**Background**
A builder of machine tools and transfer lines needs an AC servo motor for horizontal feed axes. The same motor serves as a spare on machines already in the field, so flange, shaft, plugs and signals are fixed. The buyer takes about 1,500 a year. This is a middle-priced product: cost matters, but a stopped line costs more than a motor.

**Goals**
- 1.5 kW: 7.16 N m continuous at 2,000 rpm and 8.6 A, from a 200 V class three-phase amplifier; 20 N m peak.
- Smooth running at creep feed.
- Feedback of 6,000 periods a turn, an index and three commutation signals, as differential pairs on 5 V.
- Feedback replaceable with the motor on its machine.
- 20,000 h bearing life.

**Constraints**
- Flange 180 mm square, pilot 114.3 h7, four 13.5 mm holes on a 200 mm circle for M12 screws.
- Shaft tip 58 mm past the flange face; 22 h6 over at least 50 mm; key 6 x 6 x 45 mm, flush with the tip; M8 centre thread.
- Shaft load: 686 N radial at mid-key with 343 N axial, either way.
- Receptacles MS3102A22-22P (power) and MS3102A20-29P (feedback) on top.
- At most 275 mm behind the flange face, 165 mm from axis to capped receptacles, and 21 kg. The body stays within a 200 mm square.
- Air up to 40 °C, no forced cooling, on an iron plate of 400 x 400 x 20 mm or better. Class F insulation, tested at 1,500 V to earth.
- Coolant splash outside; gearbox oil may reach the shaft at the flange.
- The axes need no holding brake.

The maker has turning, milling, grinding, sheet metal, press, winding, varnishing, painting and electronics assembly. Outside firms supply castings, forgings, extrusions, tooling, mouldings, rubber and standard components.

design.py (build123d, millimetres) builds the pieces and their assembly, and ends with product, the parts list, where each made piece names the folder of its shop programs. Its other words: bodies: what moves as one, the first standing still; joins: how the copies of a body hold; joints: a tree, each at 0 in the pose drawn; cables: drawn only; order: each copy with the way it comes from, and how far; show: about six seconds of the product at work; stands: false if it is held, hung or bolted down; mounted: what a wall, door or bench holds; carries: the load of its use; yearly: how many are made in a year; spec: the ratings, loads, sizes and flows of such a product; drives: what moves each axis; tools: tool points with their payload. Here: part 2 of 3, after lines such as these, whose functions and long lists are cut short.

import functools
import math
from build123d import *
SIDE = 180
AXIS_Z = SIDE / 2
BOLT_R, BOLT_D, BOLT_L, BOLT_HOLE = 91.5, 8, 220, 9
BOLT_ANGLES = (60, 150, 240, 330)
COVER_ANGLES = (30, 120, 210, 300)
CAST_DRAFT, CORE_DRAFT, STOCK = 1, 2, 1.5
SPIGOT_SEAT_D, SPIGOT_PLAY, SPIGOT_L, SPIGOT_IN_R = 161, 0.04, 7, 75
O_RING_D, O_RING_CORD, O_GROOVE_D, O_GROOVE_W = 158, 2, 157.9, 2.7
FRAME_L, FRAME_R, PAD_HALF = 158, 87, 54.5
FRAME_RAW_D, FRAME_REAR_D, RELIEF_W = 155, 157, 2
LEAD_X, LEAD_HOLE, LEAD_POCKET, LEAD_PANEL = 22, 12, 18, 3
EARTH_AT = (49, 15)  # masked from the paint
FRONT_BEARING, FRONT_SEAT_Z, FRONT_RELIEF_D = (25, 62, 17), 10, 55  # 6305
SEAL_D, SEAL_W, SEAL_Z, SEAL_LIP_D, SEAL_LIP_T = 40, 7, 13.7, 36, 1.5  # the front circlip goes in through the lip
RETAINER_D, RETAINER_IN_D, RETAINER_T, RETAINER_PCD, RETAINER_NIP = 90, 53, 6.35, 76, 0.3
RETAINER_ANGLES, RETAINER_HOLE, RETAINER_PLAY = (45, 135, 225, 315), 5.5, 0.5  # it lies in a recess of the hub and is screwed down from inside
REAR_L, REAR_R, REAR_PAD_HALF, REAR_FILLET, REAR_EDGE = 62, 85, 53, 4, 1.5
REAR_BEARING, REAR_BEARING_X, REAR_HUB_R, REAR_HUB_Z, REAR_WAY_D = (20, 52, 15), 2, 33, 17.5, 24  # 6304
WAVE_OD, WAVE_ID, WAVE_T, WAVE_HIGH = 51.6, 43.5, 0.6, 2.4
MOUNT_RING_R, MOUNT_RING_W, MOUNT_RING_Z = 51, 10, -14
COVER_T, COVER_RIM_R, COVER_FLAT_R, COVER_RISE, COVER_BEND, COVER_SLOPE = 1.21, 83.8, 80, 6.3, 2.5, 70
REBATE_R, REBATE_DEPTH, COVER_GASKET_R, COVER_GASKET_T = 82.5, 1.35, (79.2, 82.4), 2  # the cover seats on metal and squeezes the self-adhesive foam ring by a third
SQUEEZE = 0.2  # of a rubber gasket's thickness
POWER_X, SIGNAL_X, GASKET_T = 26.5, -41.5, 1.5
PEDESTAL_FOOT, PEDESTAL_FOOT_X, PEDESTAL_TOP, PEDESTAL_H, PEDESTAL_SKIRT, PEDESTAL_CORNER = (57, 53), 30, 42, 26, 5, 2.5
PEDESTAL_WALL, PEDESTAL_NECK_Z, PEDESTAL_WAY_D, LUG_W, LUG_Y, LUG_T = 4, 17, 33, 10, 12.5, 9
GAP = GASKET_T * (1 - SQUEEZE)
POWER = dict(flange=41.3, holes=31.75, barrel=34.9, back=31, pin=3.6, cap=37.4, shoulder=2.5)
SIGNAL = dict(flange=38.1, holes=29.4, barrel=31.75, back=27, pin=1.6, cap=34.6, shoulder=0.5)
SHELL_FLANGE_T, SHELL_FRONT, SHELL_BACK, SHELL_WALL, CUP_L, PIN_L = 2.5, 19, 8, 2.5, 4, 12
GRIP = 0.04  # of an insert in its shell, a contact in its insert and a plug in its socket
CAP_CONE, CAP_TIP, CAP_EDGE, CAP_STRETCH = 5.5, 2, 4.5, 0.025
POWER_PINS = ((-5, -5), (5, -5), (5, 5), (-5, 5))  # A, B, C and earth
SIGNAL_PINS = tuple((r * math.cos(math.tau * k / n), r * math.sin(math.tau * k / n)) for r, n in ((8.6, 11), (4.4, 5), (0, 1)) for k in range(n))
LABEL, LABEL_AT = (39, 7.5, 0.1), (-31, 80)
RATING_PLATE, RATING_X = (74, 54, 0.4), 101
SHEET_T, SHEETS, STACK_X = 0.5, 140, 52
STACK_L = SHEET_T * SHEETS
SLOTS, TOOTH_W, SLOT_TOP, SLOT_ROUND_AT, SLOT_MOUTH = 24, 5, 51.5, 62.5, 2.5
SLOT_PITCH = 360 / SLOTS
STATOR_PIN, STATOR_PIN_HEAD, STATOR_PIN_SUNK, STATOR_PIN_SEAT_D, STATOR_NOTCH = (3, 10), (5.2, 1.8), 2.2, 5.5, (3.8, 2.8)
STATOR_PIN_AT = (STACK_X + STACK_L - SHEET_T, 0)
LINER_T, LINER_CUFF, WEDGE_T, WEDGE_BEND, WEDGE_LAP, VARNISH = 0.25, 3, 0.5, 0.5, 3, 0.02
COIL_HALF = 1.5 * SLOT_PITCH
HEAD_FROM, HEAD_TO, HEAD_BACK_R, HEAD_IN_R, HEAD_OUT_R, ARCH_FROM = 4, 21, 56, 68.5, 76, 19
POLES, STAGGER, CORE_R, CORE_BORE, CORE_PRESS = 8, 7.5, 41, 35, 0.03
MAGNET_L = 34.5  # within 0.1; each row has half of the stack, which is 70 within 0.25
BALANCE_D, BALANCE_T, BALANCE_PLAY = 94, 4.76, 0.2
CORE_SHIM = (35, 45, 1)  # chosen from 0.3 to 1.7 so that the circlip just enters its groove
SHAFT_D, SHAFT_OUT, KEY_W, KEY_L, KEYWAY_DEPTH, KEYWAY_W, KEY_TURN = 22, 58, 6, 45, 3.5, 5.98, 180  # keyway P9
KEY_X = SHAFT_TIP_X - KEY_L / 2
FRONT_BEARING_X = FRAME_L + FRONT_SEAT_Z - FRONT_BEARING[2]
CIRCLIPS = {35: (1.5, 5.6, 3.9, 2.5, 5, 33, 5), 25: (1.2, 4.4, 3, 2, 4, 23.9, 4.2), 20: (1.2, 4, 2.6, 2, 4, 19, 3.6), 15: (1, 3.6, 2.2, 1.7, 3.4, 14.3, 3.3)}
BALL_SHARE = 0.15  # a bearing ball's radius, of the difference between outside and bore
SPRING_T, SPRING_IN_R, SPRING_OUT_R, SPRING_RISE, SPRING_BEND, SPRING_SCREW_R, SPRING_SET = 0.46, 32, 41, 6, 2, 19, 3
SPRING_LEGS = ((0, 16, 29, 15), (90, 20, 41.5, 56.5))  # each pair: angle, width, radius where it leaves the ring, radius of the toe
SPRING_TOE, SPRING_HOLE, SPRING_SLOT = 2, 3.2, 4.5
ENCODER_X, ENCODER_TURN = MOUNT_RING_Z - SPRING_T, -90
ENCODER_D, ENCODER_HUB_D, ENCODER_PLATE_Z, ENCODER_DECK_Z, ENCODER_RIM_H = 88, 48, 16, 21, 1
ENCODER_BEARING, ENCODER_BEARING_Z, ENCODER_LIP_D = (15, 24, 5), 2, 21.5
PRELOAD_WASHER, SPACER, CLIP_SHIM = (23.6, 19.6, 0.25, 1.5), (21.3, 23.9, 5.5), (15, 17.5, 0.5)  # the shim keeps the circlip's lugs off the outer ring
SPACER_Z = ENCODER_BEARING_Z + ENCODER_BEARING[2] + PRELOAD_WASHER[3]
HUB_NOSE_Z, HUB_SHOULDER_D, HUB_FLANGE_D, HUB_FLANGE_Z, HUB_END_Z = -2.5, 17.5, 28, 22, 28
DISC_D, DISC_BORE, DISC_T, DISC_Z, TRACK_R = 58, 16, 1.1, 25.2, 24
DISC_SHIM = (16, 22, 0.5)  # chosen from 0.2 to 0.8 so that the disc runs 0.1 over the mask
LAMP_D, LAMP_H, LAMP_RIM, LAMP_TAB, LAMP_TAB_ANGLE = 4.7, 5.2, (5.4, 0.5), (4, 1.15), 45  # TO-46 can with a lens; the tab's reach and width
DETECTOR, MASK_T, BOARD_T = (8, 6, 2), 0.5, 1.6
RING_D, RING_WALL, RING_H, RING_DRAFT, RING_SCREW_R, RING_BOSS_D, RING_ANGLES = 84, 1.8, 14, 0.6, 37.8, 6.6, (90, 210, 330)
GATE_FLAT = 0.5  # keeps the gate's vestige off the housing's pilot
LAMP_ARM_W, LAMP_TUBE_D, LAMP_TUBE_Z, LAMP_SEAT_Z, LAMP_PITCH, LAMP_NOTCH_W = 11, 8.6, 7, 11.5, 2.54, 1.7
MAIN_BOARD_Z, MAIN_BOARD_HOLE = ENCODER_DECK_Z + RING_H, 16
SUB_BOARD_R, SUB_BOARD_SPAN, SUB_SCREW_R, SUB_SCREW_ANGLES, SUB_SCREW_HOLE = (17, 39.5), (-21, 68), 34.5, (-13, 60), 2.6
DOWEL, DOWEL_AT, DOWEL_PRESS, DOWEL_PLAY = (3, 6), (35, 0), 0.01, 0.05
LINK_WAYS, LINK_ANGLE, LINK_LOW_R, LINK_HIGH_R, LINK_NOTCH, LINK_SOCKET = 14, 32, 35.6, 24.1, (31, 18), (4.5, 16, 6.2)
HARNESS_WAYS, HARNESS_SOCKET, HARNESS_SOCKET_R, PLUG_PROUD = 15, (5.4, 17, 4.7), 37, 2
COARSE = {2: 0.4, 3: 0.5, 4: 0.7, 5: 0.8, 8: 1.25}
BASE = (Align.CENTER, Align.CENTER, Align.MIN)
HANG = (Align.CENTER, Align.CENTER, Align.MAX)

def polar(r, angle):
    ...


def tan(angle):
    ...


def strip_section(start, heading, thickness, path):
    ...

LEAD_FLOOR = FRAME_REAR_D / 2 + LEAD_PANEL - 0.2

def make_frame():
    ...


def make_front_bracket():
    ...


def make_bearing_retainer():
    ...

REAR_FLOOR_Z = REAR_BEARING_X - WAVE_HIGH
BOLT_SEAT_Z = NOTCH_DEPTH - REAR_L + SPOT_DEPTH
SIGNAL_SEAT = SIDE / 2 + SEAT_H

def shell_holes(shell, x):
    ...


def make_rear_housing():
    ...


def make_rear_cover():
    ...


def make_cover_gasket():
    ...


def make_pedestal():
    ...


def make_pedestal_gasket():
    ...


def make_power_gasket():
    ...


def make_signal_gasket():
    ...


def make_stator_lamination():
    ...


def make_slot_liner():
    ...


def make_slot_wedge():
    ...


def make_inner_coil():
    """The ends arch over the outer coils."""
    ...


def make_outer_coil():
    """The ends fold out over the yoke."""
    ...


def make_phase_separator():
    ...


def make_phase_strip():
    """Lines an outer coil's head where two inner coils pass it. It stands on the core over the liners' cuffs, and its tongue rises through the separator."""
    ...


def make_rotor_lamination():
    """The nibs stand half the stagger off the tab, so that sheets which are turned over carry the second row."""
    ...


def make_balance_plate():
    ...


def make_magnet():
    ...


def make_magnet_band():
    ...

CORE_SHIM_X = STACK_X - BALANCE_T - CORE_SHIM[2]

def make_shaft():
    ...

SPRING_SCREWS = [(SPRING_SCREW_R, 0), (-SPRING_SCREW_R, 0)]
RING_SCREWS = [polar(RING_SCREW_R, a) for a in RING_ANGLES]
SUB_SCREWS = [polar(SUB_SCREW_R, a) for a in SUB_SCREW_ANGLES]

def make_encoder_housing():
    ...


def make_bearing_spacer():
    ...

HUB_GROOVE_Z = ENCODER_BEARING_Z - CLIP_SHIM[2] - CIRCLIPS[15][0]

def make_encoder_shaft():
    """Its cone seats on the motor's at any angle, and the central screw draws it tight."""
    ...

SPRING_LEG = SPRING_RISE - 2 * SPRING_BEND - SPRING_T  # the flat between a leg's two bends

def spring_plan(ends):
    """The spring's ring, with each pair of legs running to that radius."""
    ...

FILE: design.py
def make_encoder_spring():
    """A ring on two pairs of cranked legs, each stiff across and soft along its radius: it holds the encoder from turning, and gives with some 230 N/mm sideways and 5 N/mm along the axis.
    The inner feet carry the encoder; the slots in the outer feet trim its zero."""
    with BuildPart() as spring:
        with BuildSketch(Plane.XY.offset(SPRING_RISE)):
            add(spring_plan([root for _, _, root, _ in SPRING_LEGS]))
        extrude(amount=SPRING_T)
        for angle, width, root, toe in SPRING_LEGS:
            way, foot = math.copysign(1, toe - root), abs(toe - root) - 2 * SPRING_BEND - SPRING_T
            crank = strip_section((root, SPRING_RISE + SPRING_T / 2), 90 - 90 * way, SPRING_T, [(-90 * way, SPRING_BEND), SPRING_LEG, (90 * way, SPRING_BEND), foot])
            for turn in (angle, angle + 180):
                extrude(Rot(0, 0, turn) * (Plane.XZ * crank), amount=width / 2, both=True)
        fillet([e for e in spring.edges().filter_by(Axis.Z) if e.center().Z < SPRING_T], SPRING_TOE)
        with BuildSketch():
            with Locations(*SPRING_SCREWS):
                Circle(SPRING_HOLE / 2)
            with Locations((0, MOUNT_RING_R), (0, -MOUNT_RING_R)):
                SlotCenterToCenter(2 * SPRING_SET, SPRING_SLOT)
        extrude(amount=SPRING_T, mode=Mode.SUBTRACT)
    return spring.part


def dust_ring_outside():
    with BuildPart(mode=Mode.PRIVATE) as outside:
        with BuildSketch():
            Circle(RING_D / 2)
            with Locations((RING_D / 2 - GATE_FLAT, 0)):
                Rectangle(RING_D, RING_D, align=(Align.MIN, Align.CENTER), mode=Mode.SUBTRACT)
        extrude(amount=RING_H, taper=RING_DRAFT)
    return outside.part


def lamp_notch(wall=0):
    """The room for the lamp's index tab, or the lug round it."""
    with BuildSketch(mode=Mode.PRIVATE) as notch:
        with Locations(Pos(TRACK_R, 0) * Rot(0, 0, LAMP_TAB_ANGLE)):
            SlotCenterPoint((LAMP_TAB[0] / 2, 0), (LAMP_TAB[0] - 0.3, 0), LAMP_NOTCH_W + 2 * wall)
    return notch.sketch


def make_dust_ring():
    inner, lean = RING_D / 2 - RING_WALL, RING_H * tan(RING_DRAFT)
    with BuildPart() as ring:
        add(dust_ring_outside())
        Cone(inner, inner - lean, RING_H, align=BASE, mode=Mode.SUBTRACT)
        with BuildSketch(Plane.XY.offset(RING_H)):
            for angle in RING_ANGLES:
                with Locations(Rot(0, 0, angle) * Pos(RING_SCREW_R, 0)):
                    Circle(RING_BOSS_D / 2)
                    Rectangle(RING_BOSS_D / 2, RING_BOSS_D, align=(Align.MIN, Align.CENTER))
        extrude(amount=-RING_H, taper=RING_DRAFT)
        with BuildSketch(Plane.XY.offset(RING_H)):  # the arm that holds the lamp over the disc
            with Locations((TRACK_R, 0)):
                Circle(LAMP_ARM_W / 2)
                Rectangle(inner + 0.5 - TRACK_R, LAMP_ARM_W, align=(Align.MIN, Align.CENTER))
        extrude(amount=-RING_WALL, taper=RING_DRAFT)
        with BuildSketch(Plane.XY.offset(RING_H)):
            with Locations((TRACK_R, 0)):
                Circle(LAMP_TUBE_D / 2)
                Rectangle(inner + 0.5 - TRACK_R, 1.3, align=(Align.MIN, Align.CENTER))
        extrude(amount=LAMP_TUBE_Z - RING_H, taper=RING_DRAFT)
        with BuildSketch(Plane.XY.offset(RING_H)):
            add(lamp_notch(1.2))
        extrude(amount=LAMP_SEAT_Z - 1.2 - RING_H, taper=RING_DRAFT)
        with Locations((TRACK_R, 0, RING_H)):
            CounterBoreHole(LAMP_D / 2 + 0.1, LAMP_RIM[0] / 2 + 0.2, RING_H - LAMP_SEAT_Z)
        with BuildSketch(Plane.XY.offset(RING_H)):
            add(lamp_notch())
        extrude(amount=LAMP_SEAT_Z - RING_H, mode=Mode.SUBTRACT)
        with Locations(*RING_SCREWS):
            Cone(1.8, 1.8 - lean, RING_H, align=BASE, mode=Mode.SUBTRACT)
    return ring.part


def make_main_board():
    with BuildPart() as board:
        with BuildSketch():
            Circle(RING_D / 2)
            with Locations(Rot(0, 0, LINK_ANGLE) * Pos(LINK_NOTCH[0], 0)):
                RectangleRounded(RING_D / 2, LINK_NOTCH[1], 1.5, align=(Align.MIN, Align.CENTER), mode=Mode.SUBTRACT)
            Circle(MAIN_BOARD_HOLE / 2, mode=Mode.SUBTRACT)
            with Locations(*RING_SCREWS):
                Circle(1.6, mode=Mode.SUBTRACT)
            with Locations((TRACK_R - LAMP_PITCH / 2, 0), (TRACK_R + LAMP_PITCH / 2, 0)):
                Circle(0.35, mode=Mode.SUBTRACT)
        extrude(amount=BOARD_T)
    return board.part


def make_detector_board():
    with BuildPart() as board:
        with BuildSketch() as flat:
            Circle(SUB_BOARD_R[1])
            Circle(SUB_BOARD_R[0], mode=Mode.SUBTRACT)
            Polygon((0, 0), *[polar(SIDE, a) for a in SUB_BOARD_SPAN], align=None, mode=Mode.INTERSECT)
            fillet([v for v in flat.vertices() if abs(v.Y) > 1], 1.5)
            with Locations(*SUB_SCREWS):
                Circle(SUB_SCREW_HOLE / 2, mode=Mode.SUBTRACT)
            with Locations(DOWEL_AT):
                Circle((DOWEL[0] + DOWEL_PLAY) / 2, mode=Mode.SUBTRACT)
        extrude(amount=BOARD_T)
    return board.part


# ---- Bought parts
def make_code_disc():
    with BuildPart() as disc:
        Cylinder(DISC_D / 2, DISC_T, align=BASE)
        Hole(DISC_BORE / 2)
        chamfer(disc.edges().filter_by(GeomType.CIRCLE), 0.25)
    return disc.part


def make_block(length, width, height):
    with BuildPart() as block:
        Box(length, width, height, align=BASE)
    return block.part


def make_sticker(length, width, thickness):
    with BuildPart() as sticker:
        with BuildSketch():
            RectangleRounded(length, width, 2)
        extrude(amount=thickness)
    return sticker.part


def make_lamp():
    with BuildPart() as lamp:
        Cylinder(LAMP_D / 2, LAMP_H, align=BASE)
        fillet(lamp.edges().sort_by(Axis.Z)[-1], 0.4 * LAMP_D)
        Cylinder(LAMP_RIM[0] / 2, LAMP_RIM[1], align=BASE)
        with Locations(Rot(0, 0, 180 - LAMP_TAB_ANGLE)):  # the index tab, beside pin 1
            Box(*LAMP_TAB, LAMP_RIM[1], align=(Align.MIN, Align.CENTER, Align.MIN))
        with Locations((-LAMP_PITCH / 2, 0), (LAMP_PITCH / 2, 0)):
            Cylinder(0.25, 4.5, align=HANG)
    return lamp.part


def make_socket(depth, width, height):
    """A board socket that opens toward +z, with a key on one side."""
    with BuildPart() as socket:
        Box(depth, width, height, align=BASE)
        with Locations((0, 0, 1)):
            Box(depth - 1, width - 1, height, align=BASE, mode=Mode.SUBTRACT)
            with Locations((depth / 2, 0)):
                Box(1.2, width / 3, height, align=BASE, mode=Mode.SUBTRACT)
    return socket.part


def make_plug(depth, width, height):
    with BuildPart() as plug:
        with Locations((0, 0, 1)):
            Box(depth - 1 + GRIP, width - 1 + GRIP, height - 1 + PLUG_PROUD, align=BASE)
            with Locations((depth / 2 - 0.5, 0)):
                Box(1, width / 3, height - 1 + PLUG_PROUD, align=BASE)
    return plug.part


def make_shell(shell):
    """A box-mount receptacle; z = 0 is the underside of its flange."""
    with BuildPart() as body:
        with BuildSketch():
            RectangleRounded(shell["flange"], shell["flange"], 2)
            with Locations(*shell_holes(shell, 0)):
                Circle(1.6, mode=Mode.SUBTRACT)
        extrude(amount=SHELL_FLANGE_T)
        Cylinder(shell["barrel"] / 2, SHELL_FLANGE_T + SHELL_FRONT, align=BASE)  # the coupling thread at its major diameter
        chamfer(body.edges().sort_by(Axis.Z)[-1], 0.8)
        Cylinder(shell["back"] / 2, SHELL_BACK, align=HANG)
        Hole(shell["back"] / 2 - SHELL_WALL)
        with Locations((0, 0, SHELL_FLANGE_T)):
            Cylinder(shell["barrel"] / 2 - SHELL_WALL, SHELL_FRONT, align=BASE, mode=Mode.SUBTRACT)
            with Locations((shell["barrel"] / 2 - SHELL_WALL, 0)):
                Box(2, 1.6, SHELL_FRONT - 1, align=BASE)  # the polarising key
    return body.part


def make_insert(shell, pins):
    with BuildPart() as insert:
        with BuildSketch(Plane.XY.offset(-SHELL_BACK)):
            Circle(shell["back"] / 2 - SHELL_WALL + GRIP / 2)
            with Locations(*pins):
                Circle((shell["pin"] - GRIP) / 2, mode=Mode.SUBTRACT)
        extrude(amount=SHELL_BACK + SHELL_FLANGE_T)
    return insert.part


def make_contact(shell):
    with BuildPart() as contact:
        with Locations((0, 0, -SHELL_BACK - CUP_L)):
            Cylinder(shell["pin"] / 2, CUP_L + SHELL_BACK + SHELL_FLANGE_T + PIN_L, align=BASE)
        fillet(contact.edges().sort_by(Axis.Z)[-1], shell["pin"] * 0.4)
    return contact.part


def make_cap(shell):
    """A dipped vinyl cap with its drip tip; z = 0 is its mouth."""
    r, bore, wall = shell["cap"] / 2, shell["barrel"] / 2 * (1 - CAP_STRETCH), (shell["cap"] - shell["barrel"]) / 2
    inside = SHELL_FRONT + shell["shoulder"]
    brow = inside + wall
    with BuildPart() as cap:
        with BuildSketch(Plane.XZ) as side:
            Polygon((bore, 0), (r, 0), (r, brow - 0.3), (2.5, SHELL_FRONT + CAP_CONE), (0.8, SHELL_FRONT + CAP_CONE + CAP_TIP), (0, SHELL_FRONT + CAP_CONE + CAP_TIP),
                    (0, SHELL_FRONT + CAP_CONE - wall), (bore - 2.5, inside), (bore, inside - 2.5), align=None)
            fillet(side.vertices().group_by(Axis.X)[-1].sort_by(Axis.Y)[-1], CAP_EDGE)
            fillet([v for v in side.vertices() if abs(v.X - 2.5) < 0.01], 3)
            fillet([v for v in side.vertices() if abs(v.X - 0.8) < 0.01], 1)
        revolve(axis=Axis.Z)
    return cap.part


def make_inner_ring(bore, outside, width):
    ball = BALL_SHARE * (outside - bore)
    with BuildPart() as ring:
        Cylinder(bore / 2 + ball, width, align=BASE)
        Hole(bore / 2)
        chamfer(ring.edges().filter_by(GeomType.CIRCLE).group_by(SortBy.RADIUS)[0], 0.3 if width < 6 else 1)
        with Locations((0, 0, width / 2)):
            Torus((bore + outside) / 4, ball + 0.04, mode=Mode.SUBTRACT)
    return ring.part


def make_outer_ring(bore, outside, width):
    """With its two seals."""
    ball, pitch = BALL_SHARE * (outside - bore), (bore + outside) / 4
    with BuildPart() as ring:
        Cylinder(outside / 2, width, align=BASE)
        chamfer(ring.edges().filter_by(GeomType.CIRCLE), 0.3 if width < 6 else 1)
        Hole(bore / 2 + ball + 0.15)
        with Locations((0, 0, 0), (0, 0, width)):
            Cylinder(outside / 2 - ball, 0.08 * width, mode=Mode.SUBTRACT)
        with Locations((0, 0, width / 2)):
            Cylinder(outside / 2 - ball, 0.78 * width, mode=Mode.SUBTRACT)
            Torus(pitch, ball)
    return ring.part


def make_circlip(bore):
    thick, lug, wide, hole, lug_w, groove, gap = CIRCLIPS[bore]
    inner, across = groove / 2, gap / 2 + lug_w / 2
    with BuildPart() as ring:
        with BuildSketch() as flat:
            with Locations((0, 0.2 * wide)):
                Circle(inner + 0.8 * wide)
            with Locations((-across, -0.6 * inner), (across, -0.6 * inner)):
                Rectangle(lug_w, inner + lug, align=(Align.CENTER, Align.MAX))
            Circle(inner + lug, mode=Mode.INTERSECT)
            Circle(inner, mode=Mode.SUBTRACT)
            Rectangle(gap, inner + 2 * lug, align=(Align.CENTER, Align.MAX), mode=Mode.SUBTRACT)
            fillet(flat.vertices(), 0.15 * wide)
            down = math.sqrt((inner + lug - hole) ** 2 - across**2)
            with Locations((-across, -down), (across, -down)):
                Circle(hole / 2, mode=Mode.SUBTRACT)
        extrude(amount=thick)
    return ring.part


def make_wave_washer(outside, bore, thick, high):
    wave = (high - thick) / 2
    inner, outer = (Edge.make_spline([(*polar(d / 2, a), wave + wave * math.cos(math.radians(3 * a))) for a in range(0, 360, 10)], periodic=True) for d in (bore, outside))
    with BuildPart() as washer:
        extrude(Face.make_surface_from_curves(inner, outer), amount=thick, dir=(0, 0, 1))
    return washer.part


def make_shaft_seal():
    """z points toward the oil: the open side, with the spring and the main lip, faces the machine."""
    r, h, w = FRONT_BEARING[0] / 2, (SEAL_D - FRONT_BEARING[0]) / 2, SEAL_W
    case = [(0.93, 0), (1, 0.1), (1, 0.9), (0.93, 1), (0.76, 1), (0.72, 0.95), (0.72, 0.28)]
    lip = [(0.3, 0.28), (0.25, 0.42), (0.3, 0.56), (0.3, 0.76), (0.36, 0.8), (0.36, 0.88), (0.3, 0.95), (0.23, 0.95), (0, 0.72), (0.205, 0.28), (0.22, 0)]
    with BuildPart() as seal:
        with BuildSketch(Plane.XZ):
            Polygon(*[(r + a * h, b * w) for a, b in case], *[(r + a * w, b * w) for a, b in lip], align=None)
            with Locations((r + 0.34 * w, 0.66 * w)):
                Circle(0.07 * w)  # the garter spring
            Polygon(*[(r + a * w, b * w) for a, b in [(0.25, 0.02), (0.25, 0.2), (0, 0.1), (0, 0.04)]], align=None)  # the dust lip
        revolve(axis=Axis.Z)
    return seal.part


def make_o_ring():
    with BuildPart() as ring:
        Torus((O_RING_D + O_RING_CORD) / 2, O_RING_CORD / 2)
    return ring.part


def make_grommet():
    r, bore = LEAD_HOLE / 2, LEAD_HOLE / 2 - 2
    with BuildPart() as grommet:
        with BuildSketch(Plane.XZ) as side:
            Polygon((bore, 2), (r + 2, 2), (r + 2, 0), (r, 0), (r, -LEAD_PANEL - 0.1), (r + 0.6, -LEAD_PANEL - 0.1), (r - 0.5, -LEAD_PANEL - 2), (bore, -LEAD_PANEL - 2), align=None)
            fillet(side.vertices().group_by(Axis.Y)[-1], 0.8)
        revolve(axis=Axis.Z)
    return grommet.part


def make_key():
    with BuildPart() as key:
        with BuildSketch():
            SlotOverall(KEY_L, KEY_W)
            Rectangle(KEY_L / 2, KEY_W, align=(Align.MAX, Align.CENTER))  # square at the shaft's tip
        extrude(amount=KEY_W)
        chamfer(key.edges().group_by(Axis.Z)[0] + key.edges().group_by(Axis.Z)[-1], 0.3)
    return key.part


def make_stator_pin():
    (d, length), (head, high), tip = STATOR_PIN, STATOR_PIN_HEAD, 0.9
    with BuildPart() as pin:
        with BuildSketch():
            Circle(d / 2)
            for side in (-17, 17):  # a ridge stands up on both sides of each groove
                with PolarLocations(0.43 * d + 0.1, 3, side):
                    Circle(0.07 * d)
            with PolarLocations(d / 2, 3):
                Rectangle(0.2 * d, 0.2 * d, rotation=45, mode=Mode.SUBTRACT)
        extrude(amount=tip - length)
        with Locations((0, 0, -length)):
            Cone(0.38 * d, 0.49 * d, tip, align=BASE)
        with BuildSketch(Plane.XZ):
            with BuildLine():
                TangentArc((0, high), (head / 2, 0), tangent=(1, 0))
                Polyline((head / 2, 0), (0, 0), (0, high))
            make_face()
        revolve(axis=Axis.Z)
    return pin.part


def make_dowel():
    with BuildPart() as dowel:
        Cylinder(DOWEL[0] / 2, DOWEL[1], align=BASE)
        chamfer(dowel.edges().filter_by(GeomType.CIRCLE), 0.3)
    return dowel.part


def make_ring_terminal():
    with BuildPart() as terminal:
        with BuildSketch():
            Circle(4.25)
            Rectangle(7.6, 3.4, align=(Align.MIN, Align.CENTER))
            Circle(2.15, mode=Mode.SUBTRACT)
        extrude(amount=0.8)
        with BuildSketch(Plane.YZ.offset(7)):
            with Locations((0, 2)):
                Circle(2)
                Circle(1.2, mode=Mode.SUBTRACT)
        extrude(amount=4.8)
    return terminal.part


def make_washer(bore, outside, thick, split_ring=False):
    with BuildPart() as washer:
        Cylinder(outside / 2, thick, align=BASE)
        Hole(bore / 2)
        if split_ring:
            with Locations(Location((outside / 2, 0, thick / 2), (30, 0, 0))):
                Box(outside / 2, 0.3, 4 * thick, mode=Mode.SUBTRACT)
    return washer.part


def make_cap_screw(d, length):
    head, key = {3: (5.5, 2.5), 4: (7, 3), 5: (8.5, 4), 8: (13, 6)}[d]
    with BuildPart() as screw:
        Cylinder(head / 2, d, align=BASE)
        chamfer(screw.edges().sort_by(Axis.Z)[-1], d / 10)
        Cylinder(d / 2, length, align=HANG)
        chamfer(screw.edges().sort_by(Axis.Z)[0], min(0.12 * d, 0.6))
        with BuildSketch(Plane.XY.offset(d)):
            RegularPolygon(key / 2, 6, major_radius=False)
        extrude(amount=-0.55 * d, mode=Mode.SUBTRACT)
    return screw.part


def make_pan_screw(d, length):
    head, high = {2: (4, 1.6), 3: (5.6, 2.4)}[d]
    with BuildPart() as screw:
        Cylinder(head / 2, high, align=BASE)
        fillet(screw.edges().sort_by(Axis.Z)[-1], 0.55 * high)
        Cylinder(d / 2, length, align=HANG)
        chamfer(screw.edges().sort_by(Axis.Z)[0], 0.12 * d)
        with BuildSketch(Plane.XY.offset(high)):
            Rectangle(d, d / 4)
            Rectangle(d / 4, d)
        extrude(amount=-0.6 * high, mode=Mode.SUBTRACT)
    return screw.part


# ---- Places
def on_axis(x, turn=0):
    """z points along the shaft, and y up."""
    return Location((x, 0, AXIS_Z)) * Location(Plane.YZ) * Rot(0, 0, turn)


FLIP = Rot(0, 180, 0)


def on_rotor(x, turn=0):
    return on_axis(x, KEY_TURN + turn)


def in_encoder(z, x=0, y=0):
    return on_axis(ENCODER_X) * FLIP * Rot(0, 0, ENCODER_TURN) * Pos(x, y, z)


def on_hub(z):
    """The encoder's turning parts."""
    return on_rotor(ENCODER_X) * FLIP * Pos(0, 0, z)


SUNK = GASKET_T * SQUEEZE / 2
PEDESTAL_Z = SIDE + GAP
POWER_Z = PEDESTAL_Z + PEDESTAL_H + GAP
SIGNAL_Z = AXIS_Z + SIGNAL_SEAT + GAP
STACK_MID = STACK_X + STACK_L / 2
SLOT_ANGLES = [SLOT_PITCH * (k + 0.5) for k in range(SLOTS)]
OUTER_COILS, INNER_COILS = range(0, 360, 60), range(30, 360, 60)
SUB_TOP, MAIN_TOP = ENCODER_DECK_Z + BOARD_T, MAIN_BOARD_Z + BOARD_T
LINK_PLACES = [in_encoder(SUB_TOP) * Rot(0, 0, LINK_ANGLE) * Pos(LINK_LOW_R, 0), in_encoder(MAIN_TOP) * Rot(0, 0, LINK_ANGLE) * Pos(LINK_HIGH_R, 0)]
HARNESS_SIZE = HARNESS_SOCKET[::-1]
HARNESS_PLACE = in_encoder(MAIN_TOP + HARNESS_SOCKET[2] / 2, HARNESS_SOCKET[0] / 2 - HARNESS_SOCKET_R) * Rot(0, -90, 0)
LABEL_Y = REAR_PAD_HALF - (STOCK - LABEL_AT[0]) * tan(CAST_DRAFT)
SHELL_SCREWS = [(*p, z + SHELL_FLANGE_T) for shell, x, z in ((POWER, POWER_X, POWER_Z), (SIGNAL, SIGNAL_X, SIGNAL_Z)) for p in shell_holes(shell, x)]
WASHER_4, LOCK_8, LOCK_5, LOCK_4, LOCK_3 = (4.3, 9, 0.8), (8.7, 12.7, 2), (5.6, 8.8, 1.6), (4.6, 7, 1.2), (3.6, 5.6, 1)

if __name__ == "__main__":
    stator_sheet, rotor_sheet, liner, wedge = make_stator_lamination(), make_rotor_lamination(), make_slot_liner(), make_slot_wedge()
    outer_coil, inner_coil, separator, magnet, balance_plate = make_outer_coil(), make_inner_coil(), make_phase_separator(), make_magnet(), make_balance_plate()
    power_contact, signal_contact, o_ring = make_contact(POWER), make_contact(SIGNAL), make_o_ring()
    main_bolt, cover_screw, retainer_screw, short_m4_screw = make_cap_screw(BOLT_D, BOLT_L), make_cap_screw(5, 12), make_cap_screw(5, 16), make_cap_screw(4, 10)
    shell_screw, spring_screw, ring_screw, board_screw = make_pan_screw(3, 10), make_pan_screw(3, 6), make_pan_screw(3, 20), make_pan_screw(2, 6)
    bolt_washer, cover_washer, plain_washer = make_washer(*LOCK_8, True), make_washer(*LOCK_5, True), make_washer(*WASHER_4)
    small_lock, shell_washer, disc_shim = make_washer(*LOCK_4, True), make_washer(*LOCK_3, True), make_washer(*DISC_SHIM)
    long_m4_screw, phase_strip = make_cap_screw(4, 20), make_phase_strip()
    small_inner, small_outer = make_inner_ring(*ENCODER_BEARING), make_outer_ring(*ENCODER_BEARING)
    link_socket, link_plug = make_socket(*LINK_SOCKET), make_plug(*LINK_SOCKET)
    assembly = Compound(children=[
        on_axis(0) * make_frame(),  # Frame-1
        on_axis(FRAME_L) * make_front_bracket(),  # Front bracket-1
        on_axis(0) * make_rear_housing(),  # Rear housing-1
        on_axis(-REAR_L) * FLIP * make_rear_cover(),  # Rear cover-1
        on_axis(-REAR_L + REBATE_DEPTH - COVER_GASKET_T) * make_cover_gasket(),  # Cover gasket-1
        *[on_axis(x) * o_ring for x in (FRAME_L - SPIGOT_L / 2, SPIGOT_L / 2)],  # O-ring
        *[on_axis(BOLT_SEAT_Z, a) * Pos(BOLT_R, 0) * FLIP * bolt_washer for a in BOLT_ANGLES],  # Bolt washer
        *[on_axis(BOLT_SEAT_Z - LOCK_8[2], a) * Pos(BOLT_R, 0) * FLIP * main_bolt for a in BOLT_ANGLES],  # Main bolt
        *[on_axis(-REAR_L - COVER_T, a) * Pos(BOLT_R, 0) * FLIP * cover_washer for a in COVER_ANGLES],  # Cover washer
        *[on_axis(-REAR_L - COVER_T - LOCK_5[2], a) * Pos(BOLT_R, 0) * FLIP * cover_screw for a in COVER_ANGLES],  # Cover screw
        *[on_axis(STACK_X + k * SHEET_T) * stator_sheet for k in range(SHEETS)],  # Stator lamination
        Location((*STATOR_PIN_AT, SIDE - STATOR_PIN_SUNK)) * make_stator_pin(),  # Stator pin-1
        *[on_axis(STACK_X - LINER_CUFF, a) * liner for a in SLOT_ANGLES],  # Slot liner
        *[on_axis(STACK_X - LINER_CUFF, a) * wedge for a in SLOT_ANGLES],  # Slot wedge
        *[on_axis(STACK_MID, a) * outer_coil for a in OUTER_COILS],  # Outer coil
        *[on_axis(STACK_MID, a) * inner_coil for a in INNER_COILS],  # Inner coil
        *[on_axis(x) * separator for x in (STACK_X - HEAD_TO - LINER_T, STACK_X + STACK_L + HEAD_TO)],  # Phase separator
        *[on_axis(x, a) * Rot(tilt, 0, 0) * phase_strip for x, tilt in ((STACK_X, 180), (STACK_X + STACK_L, 0)) for a in OUTER_COILS],  # Phase strip
        on_rotor(0) * make_shaft(),  # Shaft-1
        on_rotor(KEY_X) * Pos(SHAFT_D / 2 - KEYWAY_DEPTH, 0) * Rot(0, 90, 0) * make_key(),  # Key-1
        *[on_rotor(STACK_X + STACK_L - k * SHEET_T) * (Rot(180, 0, 0) if k < SHEETS / 2 else Pos(0, 0, -SHEET_T)) * rotor_sheet for k in range(SHEETS)],  # Rotor lamination
        *[on_rotor(x) * balance_plate for x in (STACK_X + STACK_L, STACK_X - BALANCE_T)],  # Balance plate
        on_rotor(CORE_SHIM_X) * make_washer(CORE_SHIM[0] + 0.1, *CORE_SHIM[1:]),  # Core shim-1
        on_rotor(CORE_SHIM_X) * FLIP * make_circlip(CORE_BORE),  # Core circlip-1
        *[on_rotor(STACK_MID - way * STACK_L / 4 - MAGNET_L / 2, k * 360 / POLES + way * STAGGER / 2) * magnet for way in (-1, 1) for k in range(POLES)],  # Magnet
        on_rotor(STACK_X) * make_magnet_band(),  # Magnet band-1
        on_axis(FRONT_BEARING_X) * make_inner_ring(*FRONT_BEARING),  # Front bearing inner ring-1
        on_axis(FRONT_BEARING_X) * make_outer_ring(*FRONT_BEARING),  # Front bearing outer ring-1
        on_axis(REAR_BEARING_X) * make_inner_ring(*REAR_BEARING),  # Rear bearing inner ring-1
        on_axis(REAR_BEARING_X) * make_outer_ring(*REAR_BEARING),  # Rear bearing outer ring-1
        on_rotor(FRONT_BEARING_X + FRONT_BEARING[2]) * make_circlip(25),  # Front circlip-1
        on_rotor(REAR_BEARING_X) * FLIP * make_circlip(20),  # Rear circlip-1
        on_axis(REAR_FLOOR_Z) * make_wave_washer(WAVE_OD, WAVE_ID, WAVE_T, WAVE_HIGH),  # Wave washer-1
        on_axis(FRONT_BEARING_X - RETAINER_T) * make_bearing_retainer(),  # Bearing retainer-1
        *[on_axis(FRONT_BEARING_X - RETAINER_T, a) * Pos(RETAINER_PCD / 2, 0) * FLIP * retainer_screw for a in RETAINER_ANGLES],  # Retainer screw
        on_axis(FRAME_L + SEAL_Z) * make_shaft_seal(),  # Shaft seal-1
        in_encoder(0) * make_encoder_housing(),  # Encoder housing-1
        in_encoder(-SPRING_T) * make_encoder_spring(),  # Encoder spring-1
        *[in_encoder(-SPRING_T, *p) * FLIP * spring_screw for p in SPRING_SCREWS],  # Spring screw
        *[in_encoder(0, 0, y) * plain_washer for y in (MOUNT_RING_R, -MOUNT_RING_R)],  # Mount washer
        *[in_encoder(WASHER_4[2], 0, y) * small_lock for y in (MOUNT_RING_R, -MOUNT_RING_R)],  # Mount lock washer
        *[in_encoder(WASHER_4[2] + LOCK_4[2], 0, y) * short_m4_screw for y in (MOUNT_RING_R, -MOUNT_RING_R)],  # Mount screw
        *[in_encoder(z) * small_inner for z in (SPACER_Z + SPACER[2], ENCODER_BEARING_Z)],  # Encoder bearing inner ring
        *[in_encoder(z) * small_outer for z in (SPACER_Z + SPACER[2], ENCODER_BEARING_Z)],  # Encoder bearing outer ring
        in_encoder(SPACER_Z) * make_bearing_spacer(),  # Bearing spacer-1
        in_encoder(SPACER_Z - PRELOAD_WASHER[3]) * make_wave_washer(*PRELOAD_WASHER),  # Preload washer-1
        on_hub(0) * make_encoder_shaft(),  # Encoder shaft-1
        on_hub(ENCODER_BEARING_Z - CLIP_SHIM[2]) * make_washer(*CLIP_SHIM),  # Circlip shim-1
        on_hub(HUB_GROOVE_Z) * make_circlip(15),  # Encoder circlip-1
        on_hub(HUB_END_Z) * small_lock,  # Coupling washer-1
        on_hub(HUB_END_Z + LOCK_4[2]) * long_m4_screw,  # Coupling screw-1
        on_hub(DISC_Z - DISC_SHIM[2]) * disc_shim,  # Disc shim-1
        on_hub(DISC_Z) * make_code_disc(),  # Code disc-1
        in_encoder(SUB_TOP - DOWEL[1], *DOWEL_AT) * make_dowel(),  # Board dowel-1
        in_encoder(ENCODER_DECK_Z) * make_detector_board(),  # Detector board-1
        *[in_encoder(SUB_TOP, *p) * board_screw for p in SUB_SCREWS],  # Board screw
        in_encoder(SUB_TOP, TRACK_R) * make_block(*DETECTOR),  # Detector-1
        in_encoder(SUB_TOP + DETECTOR[2], TRACK_R) * make_block(*DETECTOR[:2], MASK_T),  # Mask-1
        in_encoder(ENCODER_DECK_Z) * make_dust_ring(),  # Dust ring-1
        in_encoder(ENCODER_DECK_Z + LAMP_SEAT_Z + LAMP_RIM[1], TRACK_R) * FLIP * make_lamp(),  # Lamp-1
        in_encoder(MAIN_BOARD_Z) * make_main_board(),  # Main board-1
        *[in_encoder(MAIN_TOP, *p) * ring_screw for p in RING_SCREWS],  # Ring screw
        *[place * link_socket for place in LINK_PLACES],  # Link socket
        *[place * link_plug for place in LINK_PLACES],  # Link plug
        HARNESS_PLACE * make_socket(*HARNESS_SIZE),  # Harness socket-1
        HARNESS_PLACE * make_plug(*HARNESS_SIZE),  # Harness plug-1
        Location((LEAD_X, 0, AXIS_Z + LEAD_FLOOR)) * make_grommet(),  # Grommet-1
        Location((*EARTH_AT, SIDE), -90) * make_ring_terminal(),  # Earth terminal-1
        Location((*EARTH_AT, SIDE + 0.8)) * small_lock,  # Earth washer-1
        Location((*EARTH_AT, SIDE + 0.8 + LOCK_4[2])) * short_m4_screw,  # Earth screw-1

        Location((POWER_X, 0, SIDE - SUNK)) * make_pedestal_gasket(),  # Pedestal gasket-1
        Location((POWER_X, 0, PEDESTAL_Z)) * make_pedestal(),  # Pedestal-1
        *[Location((POWER_X, y, PEDESTAL_Z + LUG_T)) * small_lock for y in (LUG_Y, -LUG_Y)],  # Pedestal washer
        *[Location((POWER_X, y, PEDESTAL_Z + LUG_T + LOCK_4[2])) * long_m4_screw for y in (LUG_Y, -LUG_Y)],  # Pedestal screw
        Location((POWER_X, 0, POWER_Z - GAP - SUNK)) * make_power_gasket(),  # Power gasket-1
        Location((POWER_X, 0, POWER_Z)) * make_shell(POWER),  # Power receptacle-1
        Location((POWER_X, 0, POWER_Z)) * make_insert(POWER, POWER_PINS),  # Power insert-1
        *[Location((POWER_X + x, y, POWER_Z)) * power_contact for x, y in POWER_PINS],  # Power contact
        Location((POWER_X, 0, POWER_Z + SHELL_FLANGE_T)) * make_cap(POWER),  # Power cap-1
        Location((SIGNAL_X, 0, SIGNAL_Z - GAP - SUNK)) * make_signal_gasket(),  # Signal gasket-1
        Location((SIGNAL_X, 0, SIGNAL_Z)) * make_shell(SIGNAL),  # Signal receptacle-1
        Location((SIGNAL_X, 0, SIGNAL_Z)) * make_insert(SIGNAL, SIGNAL_PINS),  # Signal insert-1
        *[Location((SIGNAL_X + x, y, SIGNAL_Z)) * signal_contact for x, y in SIGNAL_PINS],  # Signal contact
        Location((SIGNAL_X, 0, SIGNAL_Z + SHELL_FLANGE_T)) * make_cap(SIGNAL),  # Signal cap-1
        *[Location(p) * shell_washer for p in SHELL_SCREWS],  # Receptacle washer
        *[Location(p) * Pos(0, 0, LOCK_3[2]) * shell_screw for p in SHELL_SCREWS],  # Receptacle screw
        Location((RATING_X, 0, SIDE)) * make_sticker(*RATING_PLATE),  # Rating plate-1
        Location((LABEL_AT[0], -LABEL_Y, AXIS_Z + LABEL_AT[1]), -CAST_DRAFT) * Rot(90, 0, 0) * make_sticker(*LABEL),  # Label-1
    ])

PAINT = "#6c6c70 paint"


def copies(name, count, first=1):
    return [f"{name}-{k}" for k in range(first, first + count)]


def made(folder, material, finish, **more):
    return dict(folder=folder, material=material, finish=finish, **more)


def bought(name, material, finish, grams, **more):
    return dict(bought=name, material=material, finish=finish, grams=grams, **more)


POWER_UNIT = "box-mount receptacle MS3102A22-22P, 4 pins, 500 V 46 A"
SIGNAL_UNIT = "box-mount receptacle MS3102A20-29P, 17 pins, 500 V 13 A"
# Only the wire is bought. The maker winds each coil and draws it into its slots, which it fills to 48%; the turns are one solid
WIRE = "enamelled copper wire 2 x 0.95, class F, wound to a coil of 48 turns"
PIECES = {
    "Frame": made("frame", "aluminium 6063-T6", PAINT),
    "Front bracket": made("front_bracket", "aluminium A356", PAINT),
    "Rear housing": made("rear_housing", "aluminium A356", PAINT),
    "Rear cover": made("rear_cover", "steel DC01", PAINT),
    "Pedestal": made("pedestal", "aluminium A356", "#5a595d paint"),
    "Cover gasket": made("cover_gasket", "foam", "black rubber"),  # closed-cell nitrile, self-adhesive on one side
    "Pedestal gasket": made("pedestal_gasket", "rubber NBR", "black rubber"),
    "Power gasket": made("power_gasket", "rubber NBR", "black rubber"),
    "Signal gasket": made("signal_gasket", "rubber NBR", "black rubber"),
    "Stator lamination": made("stator_lamination", "electrical steel M400-50A", "steel"),
    "Slot liner": made("slot_liner", "aramid paper", "#f0ead6 plastic"),  # the winding's insulation is class F throughout
    "Slot wedge": made("slot_wedge", "PEI", "#f0ead6 plastic"),
    "Phase separator": made("phase_separator", "aramid paper", "#f0ead6 plastic"),
    "Phase strip": made("phase_strip", "aramid paper", "#f0ead6 plastic"),
    "Shaft": made("shaft", "steel C45", "bright steel"),
    "Rotor lamination": made("rotor_lamination", "electrical steel M400-50A", "steel"),
    "Balance plate": made("balance_plate", "aluminium 5052-H32", "aluminium"),
    "Bearing retainer": made("bearing_retainer", "mild steel S235", "zinc steel"),
    "Encoder housing": made("encoder_housing", "aluminium 6061-T6", "aluminium"),
    "Encoder shaft": made("encoder_shaft", "stainless steel 303", "stainless steel"),
    "Bearing spacer": made("bearing_spacer", "aluminium 6061-T6", "aluminium"),
    "Encoder spring": made("encoder_spring", "stainless spring steel 301", "stainless steel"),
    "Dust ring": made("dust_ring", "PBT-GF30", "black plastic"),
    "Main board": made("main_board", "FR4", "green plastic"),
    "Detector board": made("detector_board", "FR4", "green plastic"),
    "Outer coil": bought(WIRE + ", short", "copper", "copper", 216),
    "Inner coil": bought(WIRE + ", long", "copper", "copper", 195),
    "Magnet": bought("ferrite arc magnet FB9H, 430 mT, 400 kA/m, R49 x R41 x 34.5, crowned", "ferrite", "#2b2b2d plastic", 36.5),
    "Magnet band": bought("glass banding tape 0.2 x 20, resin impregnated, two layers", "glass fibre", "#d8c690 plastic", 16),
    "Front bearing inner ring": bought("ball bearing 6305-2RS, 25 x 62 x 17", "bearing steel", "bright steel", 65),
    "Front bearing outer ring": bought("ball bearing 6305-2RS, 25 x 62 x 17", "bearing steel", "bright steel", 170),
    "Rear bearing inner ring": bought("ball bearing 6304-2RS, 20 x 52 x 15", "bearing steel", "bright steel", 40),
    "Rear bearing outer ring": bought("ball bearing 6304-2RS, 20 x 52 x 15", "bearing steel", "bright steel", 105),
    "Encoder bearing inner ring": {"bought": "BEARING 6802"},
    "Encoder bearing outer ring": {"bought": "BEARING 6802"},
    "Core circlip": bought("shaft circlip DIN 471 35 x 1.5, groove 33 x 1.6", "spring steel", "blackened spring steel", 4.1),
    "Front circlip": bought("shaft circlip DIN 471 25 x 1.2, groove 23.9 x 1.3", "spring steel", "blackened spring steel", 1.8),
    "Rear circlip": bought("shaft circlip DIN 471 20 x 1.2, groove 19 x 1.3", "spring steel", "blackened spring steel", 1.3),
    "Encoder circlip": bought("shaft circlip DIN 471 15 x 1, groove 14.3 x 1.1", "spring steel", "blackened spring steel", 0.7),
    "Wave washer": bought("wave spring washer for a 52 bearing bore, 51.6 x 43.5 x 0.6, free height 4.8, 100 N at 2.4", "spring steel", "bright steel", 2.85, flexible=True),
    "Preload washer": bought("wave spring washer for a 24 bearing bore, 23.6 x 19.6 x 0.25, free height 2.5, 26 N at 1.5", "spring steel", "bright steel", 0.27, flexible=True),
    "Shaft seal": bought("rotary shaft seal 25 x 40 x 7, type AS, nbr", "rubber", "black rubber", 11.8),
    "O-ring": bought("O-ring 155 x 2, NBR 70", "rubber NBR", "black rubber", 1.9),  # drawn as fitted, stretched by 2%
    "Key": bought("parallel key DIN6885 AB 6 x 6 x 45, one end square, steel C45", "steel C45", "bright steel", 12.5),
    "Stator pin": bought("grooved pin 3 x 10, round head, steel, ISO 8746", "mild steel", "zinc steel", 0.73),
    "Board dowel": {"bought": "ISO2338 3x6"},
    "Main bolt": bought("extra long hexagon socket head screw DIN 912, M8 x 220, class 12.9", "steel", PAINT, 92,
                        threads=[{"male": True, "d": BOLT_D, "pitch": COARSE[BOLT_D], "from": [0, 0, 41 - BOLT_L], "to": [0, 0, -BOLT_L]}]),
    "Bolt washer": bought("spring lock washer M8, DIN 7980, square section, 8.1 x 12.7 x 2", "zinc steel", PAINT, 1),
    "Cover screw": {"bought": "ISO4762 M5x12", "finish": PAINT},
    "Cover washer": bought("spring lock washer M5, DIN 7980, square section, 5.1 x 8.8 x 1.6", "zinc steel", PAINT, 0.4),
    "Retainer screw": {"bought": "ISO4762 M5x16"},
    "Pedestal screw": {"bought": "ISO4762 M4x20"},
    "Coupling screw": {"bought": "ISO4762 M4x20"},
    "Mount screw": {"bought": "ISO4762 M4x10"},
    "Mount washer": {"bought": "ISO7089 M4"},
    "Earth screw": {"bought": "ISO4762 M4x10"},
    **{name: bought("spring lock washer M4, DIN 7980, square section, 4.1 x 7 x 1.2", "zinc steel", "zinc steel", 0.2) for name in ("Earth washer", "Pedestal washer", "Mount lock washer", "Coupling washer")},
    "Receptacle washer": bought("spring lock washer M3, DIN 7980, square section, 3.1 x 5.6 x 1", "spring steel", "blackened steel", 0.11),
    "Disc shim": bought("shim ring 16 x 22 x 0.5, steel, DIN 988", "steel strip, cold rolled", "steel", 0.7),
    "Core shim": bought("shim ring 35 x 45 x 1, steel, DIN 988", "steel strip, cold rolled", "steel", 4.9),
    "Circlip shim": bought("shim ring for a bearing's inner ring, 15 x 17.5 x 0.5, steel", "steel strip, cold rolled", "steel", 0.25),
    "Earth terminal": bought("crimp ring terminal M4, bare, 1.5-2.5 mm2", "copper, tinned", "tin", 0.74),
    "Receptacle screw": {"bought": "ISO7045 M3x10", "finish": "blackened steel"},
    "Spring screw": {"bought": "ISO7045 M3x6"},
    "Ring screw": {"bought": "ISO7045 M3x20"},
    "Board screw": {"bought": "ISO7045 M2x6"},
    "Grommet": bought("push-in rubber grommet with a conical barb, for a 12 mm hole, bore 8, 3 mm panel", "rubber", "black rubber", 1, flexible=True),
    "Code disc": bought("chromed glass code disc 58 x 16 x 1.1, 6000 lines, index and three commutation tracks", "glass", "clear", 6.7),
    "Mask": bought("chromed glass slit mask 8 x 6 x 0.5, six pairs of windows in opposite phase, within 4 mm", "glass", "clear", 0.06),
    "Detector": bought("photodiode array with amplifiers, six complementary pairs, 5 V, 500 kHz, to 110 C, 8 x 6 x 2", "epoxy", "black plastic", 0.2),
    "Lamp": bought("collimated infrared LED, 850 nm, TO-46 with lens, 1.5 V 50 mA", "steel", "bright steel", 0.3),
    "Link socket": bought("board socket Molex Pico-Clasp, 14 ways, upright, 50 V 1 A, to 105 C", "PA6", "white plastic", 0.4),
    "Link plug": bought("crimp plug Molex Pico-Clasp, 14 ways, keyed, 50 V 1 A, to 105 C", "PA6", "white plastic", 0.4),
    "Harness socket": bought("board socket Molex Pico-Clasp, 15 ways, side entry, 50 V 1 A, to 105 C", "PA6", "white plastic", 0.45),
    "Harness plug": bought("crimp plug Molex Pico-Clasp, 15 ways, keyed, 50 V 1 A, to 105 C", "PA6", "white plastic", 0.4),
    "Power receptacle": bought(POWER_UNIT, "aluminium", "#4a4a44 paint", 26),
    "Power insert": bought(POWER_UNIT, "phenolic", "black plastic", 8),
    "Power contact": bought(POWER_UNIT, "brass", "silver", 2.2),
    "Signal receptacle": bought(SIGNAL_UNIT, "aluminium", "#4a4a44 paint", 23),
    "Signal insert": bought(SIGNAL_UNIT, "phenolic", "black plastic", 6),
    "Signal contact": bought(SIGNAL_UNIT, "brass", "silver", 0.45),
    "Power cap": bought("soft vinyl dust cap for shell size 22", "soft PVC (TPE)", "#3c3c3d plastic", 5),
    "Signal cap": bought("soft vinyl dust cap for shell size 20", "soft PVC (TPE)", "#3c3c3d plastic", 5),
    "Rating plate": bought("self-adhesive aluminium rating plate 74 x 54 x 0.4", "aluminium", "aluminium", 4.3),
    "Label": bought("self-adhesive film label 39 x 7.5", "PET", "white plastic", 0.04),
}
STATOR_SHEETS, ROTOR_SHEETS, MAGNETS = copies("Stator lamination", SHEETS), copies("Rotor lamination", SHEETS), copies("Magnet", 2 * POLES)
ROTOR = ["Shaft-1", "Key-1", *ROTOR_SHEETS, *copies("Balance plate", 2), *MAGNETS, "Magnet band-1", "Front bearing inner ring-1", "Rear bearing inner ring-1", "Core circlip-1", "Front circlip-1", "Rear circlip-1", "Core shim-1",
         *copies("Encoder bearing inner ring", 2), "Encoder shaft-1", "Circlip shim-1", "Encoder circlip-1", "Coupling screw-1", "Coupling washer-1", "Disc shim-1", "Code disc-1"]

STATOR_SHEETS_HELD = STATOR_SHEETS[round(RELIEF_W / SHEET_T) + 1:]
LINERS, WEDGES, PHASE_STRIPS = copies("Slot liner", SLOTS), copies("Slot wedge", SLOTS), copies("Phase strip", 12)
FRONT, BACK, UP = [1, 0, 0], [-1, 0, 0], [0, 0, 1]


def coil_slots(angle):
    return [round((angle + way * COIL_HALF) / SLOT_PITCH - 0.5) % SLOTS for way in (1, -1)]


COILS = {**dict(zip(copies("Outer coil", 6), OUTER_COILS)), **dict(zip(copies("Inner coil", 6), INNER_COILS))}
THREAD_LOCKED = {"Front bracket-1": copies("Retainer screw", 4), "Encoder housing-1": [*copies("Spring screw", 2), *copies("Board screw", 2), *copies("Ring screw", 3)]}
JOINS = [
    *[[a, b, "weld"] for a, b in zip(STATOR_SHEETS, STATOR_SHEETS[1:])],  # TIG seams along the grooves
    *[[sheet, "Frame-1", "press"] for sheet in STATOR_SHEETS_HELD],  # shrunk in
    ["Stator pin-1", "Frame-1", "press"],  # its head is sealed once the frame has cooled, and the rating plate covers it
    # The impregnating varnish bonds liners, coils, wedges, strips and separators
    *[[piece, STATOR_SHEETS[SHEETS // 2], "glue"] for piece in LINERS],  # a liner sticks to every sheet; one is named
    *[[wedge, coil, "glue"] for coil, angle in COILS.items() for wedge in (WEDGES[k] for k in coil_slots(angle))],
    *[[coil, LINERS[k], "glue"] for coil, angle in COILS.items() for k in coil_slots(angle)],
    *[[ring, coil, "glue"] for ring in copies("Phase separator", 2) for coil in copies("Outer coil", 6)],
    *[[strip, coil, "glue"] for strip, coil in zip(PHASE_STRIPS, 2 * copies("Outer coil", 6))],
    *[[a, b, "glue"] for a, b in zip(ROTOR_SHEETS, ROTOR_SHEETS[1:])],  # the sheets' bonding varnish is baked under pressure on a keyed mandrel, so the core is handled as one block
    # The tabs carry the torque; collar, shim and circlip hold the core
    *[[piece, "Shaft-1", "press"] for piece in (*ROTOR_SHEETS, "Front bearing inner ring-1", "Rear bearing inner ring-1", "Key-1")],
    *[[plate, sheet, "glue"] for plate, sheet in zip(copies("Balance plate", 2), (ROTOR_SHEETS[0], ROTOR_SHEETS[-1]))], ["Core circlip-1", "Shaft-1", "snap"],
    *[[piece, ROTOR_SHEETS[SHEETS // 4 + k // POLES * SHEETS // 2], "glue"] for k, piece in enumerate(MAGNETS)],  # a magnet sticks to every sheet under it; one is named
    *[["Magnet band-1", piece, "glue"] for piece in MAGNETS],
    *[[screw, piece, "glue"] for piece, screws in THREAD_LOCKED.items() for screw in screws],  # thread lock
    ["Shaft seal-1", "Front bracket-1", "press"], ["Grommet-1", "Frame-1", "snap"], ["Cover gasket-1", "Rear housing-1", "glue"], ["Board dowel-1", "Encoder housing-1", "press"],
    ["Front circlip-1", "Shaft-1", "snap"], ["Rear circlip-1", "Shaft-1", "snap"], ["Encoder circlip-1", "Encoder shaft-1", "snap"],
    # The retaining compound sets with the preload on the rings
    *[[ring, "Encoder housing-1", "glue"] for ring in copies("Encoder bearing outer ring", 2)],
    *[[ring, "Encoder shaft-1", "glue"] for ring in copies("Encoder bearing inner ring", 2)],
    ["Disc shim-1", "Encoder shaft-1", "glue"], ["Code disc-1", "Disc shim-1", "glue"], ["Code disc-1", "Encoder shaft-1", "glue"],  # its track is centred within 0.005 in the pilot's play before the glue is cured
    ["Mask-1", "Detector-1", "glue"], ["Detector-1", "Detector board-1", "solder"], ["Lamp-1", "Main board-1", "solder"],
    ["Link socket-1", "Detector board-1", "solder"], ["Link socket-2", "Main board-1", "solder"], ["Harness socket-1", "Main board-1", "solder"],
    ["Link plug-1", "Link socket-1", "press"], ["Link plug-2", "Link socket-2", "press"], ["Harness plug-1", "Harness socket-1", "press"],
    *[[f"{side} {part}-1", f"{side} receptacle-1", "press"] for side in ("Power", "Signal") for part in ("insert", "cap")],
    *[[pin, f"{side} insert-1", "press"] for side, pins in (("Power", POWER_PINS), ("Signal", SIGNAL_PINS)) for pin in copies(f"{side} contact", len(pins))],
    ["Rating plate-1", "Frame-1", "glue"], ["Label-1", "Rear housing-1", "glue"],
]


def put(what, way=None, travel=None, **more):
    return {"put": [what] if isinstance(what, str) else list(what), **({"from": list(way), "travel": travel} if way else {}), **more}


def screwed(way, travel, screws, *washers):
    """Screws that go in with their washers on them."""
    sets = [{"group": f"{screw} set", "steps": [put(screw), *(put(row[k], [-c for c in way], travel) for row in washers)]} for k, screw in enumerate(screws)]
    return [*sets, *(put("@" + each["group"], way, travel) for each in sets)]


def radial(angle):
    return [0, *polar(1, angle)]


def wedges_of(coils):
    return [WEDGES[k] for angle in coils for k in coil_slots(angle)]


ORDER = [
    {"group": "wound stator", "steps": [
        put(STATOR_SHEETS[0]), *[put(sheet, FRONT, 5) for sheet in STATOR_SHEETS[1:]], put(LINERS, FRONT, 80),
        put(copies("Outer coil", 6), in_place="wound"), put(wedges_of(OUTER_COILS), FRONT, 100),
        put(PHASE_STRIPS[:6], BACK, 25), put(PHASE_STRIPS[6:], FRONT, 25), put("Phase separator-1", BACK, 10), put("Phase separator-2", FRONT, 10),
        put(copies("Inner coil", 6), in_place="wound"), put(wedges_of(INNER_COILS), FRONT, 110)]},
    {"group": "front end", "steps": [
        put("Front bracket-1"), put(["Front bearing inner ring-1", "Front bearing outer ring-1"], BACK, 25), put("Bearing retainer-1", BACK, 10), put(copies("Retainer screw", 4), BACK, 20), put("O-ring-1", BACK, 10)]},
    {"group": "rotor core", "steps": [put(ROTOR_SHEETS[0]), *[put(sheet, BACK, 5) for sheet in ROTOR_SHEETS[1:]]]},
    {"group": "rotor", "steps": [
        put("Shaft-1"), put("Balance plate-1", BACK, 160), put("@rotor core", BACK, 160), put("Balance plate-2", BACK, 90), put("Core shim-1", BACK, 80), put("Core circlip-1", BACK, 80),
        *[put(piece, radial(KEY_TURN + k * 360 / POLES + (k // POLES - 0.5) * STAGGER), 15) for k, piece in enumerate(MAGNETS)], put("Magnet band-1", in_place="wound"),
        put(["Rear bearing inner ring-1", "Rear bearing outer ring-1"], BACK, 50), put("Rear circlip-1", BACK, 35),
        put("@front end", FRONT, 100), put("Front circlip-1", FRONT, 72)]},  # the press bears on the front bearing's inner ring, with a sleeve through the seal's seat
    {"group": "rear end", "steps": [put("Rear housing-1"), put("O-ring-2", FRONT, 20), put("Wave washer-1", FRONT, 20)]},
    {"group": "detector", "steps": [put("Detector board-1"), put(["Detector-1", "Link socket-1"], BACK, 5), put("Mask-1", BACK, 5), put("Link plug-1", BACK, 8)]},
    {"group": "main board", "steps": [put("Main board-1"), put(["Link socket-2", "Harness socket-1"], BACK, 5), put("Lamp-1", FRONT, 6)]},
    {"group": "encoder", "steps": [
        put("Encoder housing-1"), put("Board dowel-1", BACK, 10), put(["Encoder bearing inner ring-1", "Encoder bearing outer ring-1"], FRONT, 22), put("Encoder shaft-1", BACK, 30),
        put("Bearing spacer-1", FRONT, 20), put("Preload washer-1", FRONT, 15), put(["Encoder bearing inner ring-2", "Encoder bearing outer ring-2"], FRONT, 15),
        put("Circlip shim-1", FRONT, 10), put("Encoder circlip-1", FRONT, 10), put("@detector", BACK, 10), put("Disc shim-1", BACK, 10), put("Code disc-1", BACK, 10),
        put(copies("Board screw", 2), BACK, 10),  # tightened once the mask is in line, with the disc turning under a bench lamp
        put("Dust ring-1", BACK, 15), put("@main board", BACK, 10), put(copies("Ring screw", 3), BACK, 25), put("Link plug-2", BACK, 8),
        put("Encoder spring-1", FRONT, 10), put(copies("Spring screw", 2), FRONT, 10)]},
    put("Frame-1"), put("Stator pin-1", UP, 15), put("@wound stator", FRONT, 145),
    put("Grommet-1", UP, 20),  # over the leads, once the frame has cooled
    put("@rotor", FRONT, 195), put("@rear end", BACK, 50),
    *screwed(BACK, 240, copies("Main bolt", 4), copies("Bolt washer", 4)),
    put("Earth terminal-1", UP, 10), *screwed(UP, 15, ["Earth screw-1"], ["Earth washer-1"]),
    put("Pedestal gasket-1", UP, 10), put("Pedestal-1", UP, 10), *screwed(UP, 40, copies("Pedestal screw", 2), copies("Pedestal washer", 2)), put("Power gasket-1", UP, 5),
    put(["Power receptacle-1", "Power insert-1", *copies("Power contact", len(POWER_PINS))], UP, 20),
    # Direct current holds the rotor at its zero, and the encoder's shaft is turned on the cone to the index before its screw is tightened
    put("@encoder", BACK, 60), *screwed(BACK, 45, ["Coupling screw-1"], ["Coupling washer-1"]), *screwed(BACK, 65, copies("Mount screw", 2), copies("Mount lock washer", 2), copies("Mount washer", 2)),
    put("Signal gasket-1", UP, 5), put(["Signal receptacle-1", "Signal insert-1", *copies("Signal contact", len(SIGNAL_PINS))], UP, 20),
    *screwed(UP, 35, copies("Receptacle screw", 8), copies("Receptacle washer", 8)), put("Harness plug-1", path=[[0, 0, 12], [-30, 0, 0]]),
    put("Cover gasket-1", BACK, 10), put("Rear cover-1", BACK, 10), *screwed(BACK, 20, copies("Cover screw", 4), copies("Cover washer", 4)),
    put("Shaft seal-1", FRONT, 70), put("Key-1", [0, -1, 0], 10), put(["Power cap-1", "Signal cap-1"], UP, 25), put("Rating plate-1", UP, 5), put("Label-1", [0, -1, 0], 5),
]


def wire(d, colour, *points):
    return {"d": d, "finish": f"{colour} plastic", "through": [["stator", [round(v, 2) for v in at], [round(v, 3) for v in way]] for at, way in points]}


def round_axis(x, r, angle):
    return x, polar(r, angle)[0], AXIS_Z + polar(r, angle)[1]


def coil_end(angle, aside):
    """Where a wire leaves the rear head of the coil at that angle: x, radius, angle."""
    return (STACK_X - HEAD_TO, 73.6, angle + aside) if angle % 60 == 0 else (STACK_X - ARCH_FROM - 13, 60, angle + aside)


def jumper(colour, start, end, level):
    (x0, r0, a0), (x1, r1, a1), bend = start, end, 7
    lead = lambda x, r, a, way: [(round_axis(level + bend, r, a), way)] if x > level + bend + 1 else []
    turn0, turn1 = a0 + math.degrees(bend / r0), a1 - math.degrees(bend / r1)
    return wire(2, colour, (round_axis(x0, r0, a0), BACK), *lead(x0, r0, a0, BACK), (round_axis(level, r0, turn0), radial(turn0 + 90)),
                (round_axis(level, r1, turn1), radial(turn1 + 90)), *lead(x1, r1, a1, FRONT), (round_axis(x1, r1, a1), FRONT))


DOWN, CUP_Z, LEAD_D, LEAD_BEND = [0, 0, -1], POWER_Z - SHELL_BACK - CUP_L, 2.2, 6.8
PHASES = (("red", 90), ("white", 60), ("black", 120))  # U, V and W with their first coils
# The leads lie in loops in the pedestal, so that the receptacle lifts off by 40 mm: height over the frame, x of the loop's centre, x where it goes down
LOOPS = ((5, 44.3, LEAD_X + 2), (9.6, 41.1, LEAD_X - 1.2), (7.3, 41.1, LEAD_X + 0.4))


def off_cup(pin, level, heading):
    """Down from a solder cup, and round a bend to the level."""
    x, y, (dx, dy) = POWER_X + pin[0], pin[1], polar(1, heading)
    straight = [((x, y, level + LEAD_BEND), DOWN)] if CUP_Z - level - LEAD_BEND > 0.1 else []
    return [((x, y, CUP_Z), DOWN), *straight, ((x + LEAD_BEND * dx, y + LEAD_BEND * dy, level), [dx, dy, 0])]


def round_about(x, y, level, way, *angles):
    """Points of a level loop; way: +1 anticlockwise."""
    return [((x + polar(LEAD_BEND, a)[0], y + polar(LEAD_BEND, a)[1], level), [*polar(way, a + 90), 0]) for a in angles]


def phase_lead(k):
    (colour, angle), (px, py), (high, centre, x) = PHASES[k], POWER_PINS[k], LOOPS[k]
    level, out, side = SIDE + high, math.copysign(1, py), (90 - angle) / 30
    y, mouth = py - out * LEAD_BEND, AXIS_Z + LEAD_FLOOR - LEAD_PANEL - 1
    way = off_cup((px, py), level, 45 * out if px > 0 else 0)
    if px < 0:
        way += round_about(centre - polar(2 * LEAD_BEND, 30)[0], py + out * LEAD_BEND, level, out, -90 * out, -30 * out)
    way += [*round_about(centre, py, level, -out, 90 * out, 0, -90 * out), ((x + LEAD_BEND, y, level), BACK), ((x, y, level - LEAD_BEND), DOWN), ((x, y, mouth), DOWN)]
    if not side:
        return wire(LEAD_D, colour, *way, ((x, y, AXIS_Z + 66), DOWN))
    return wire(LEAD_D, colour, *way, ((x, y + 7.5 * side, mouth - 7.5), [0, side, 0]), (round_axis(*coil_end(angle, 15.5 * side)), FRONT))
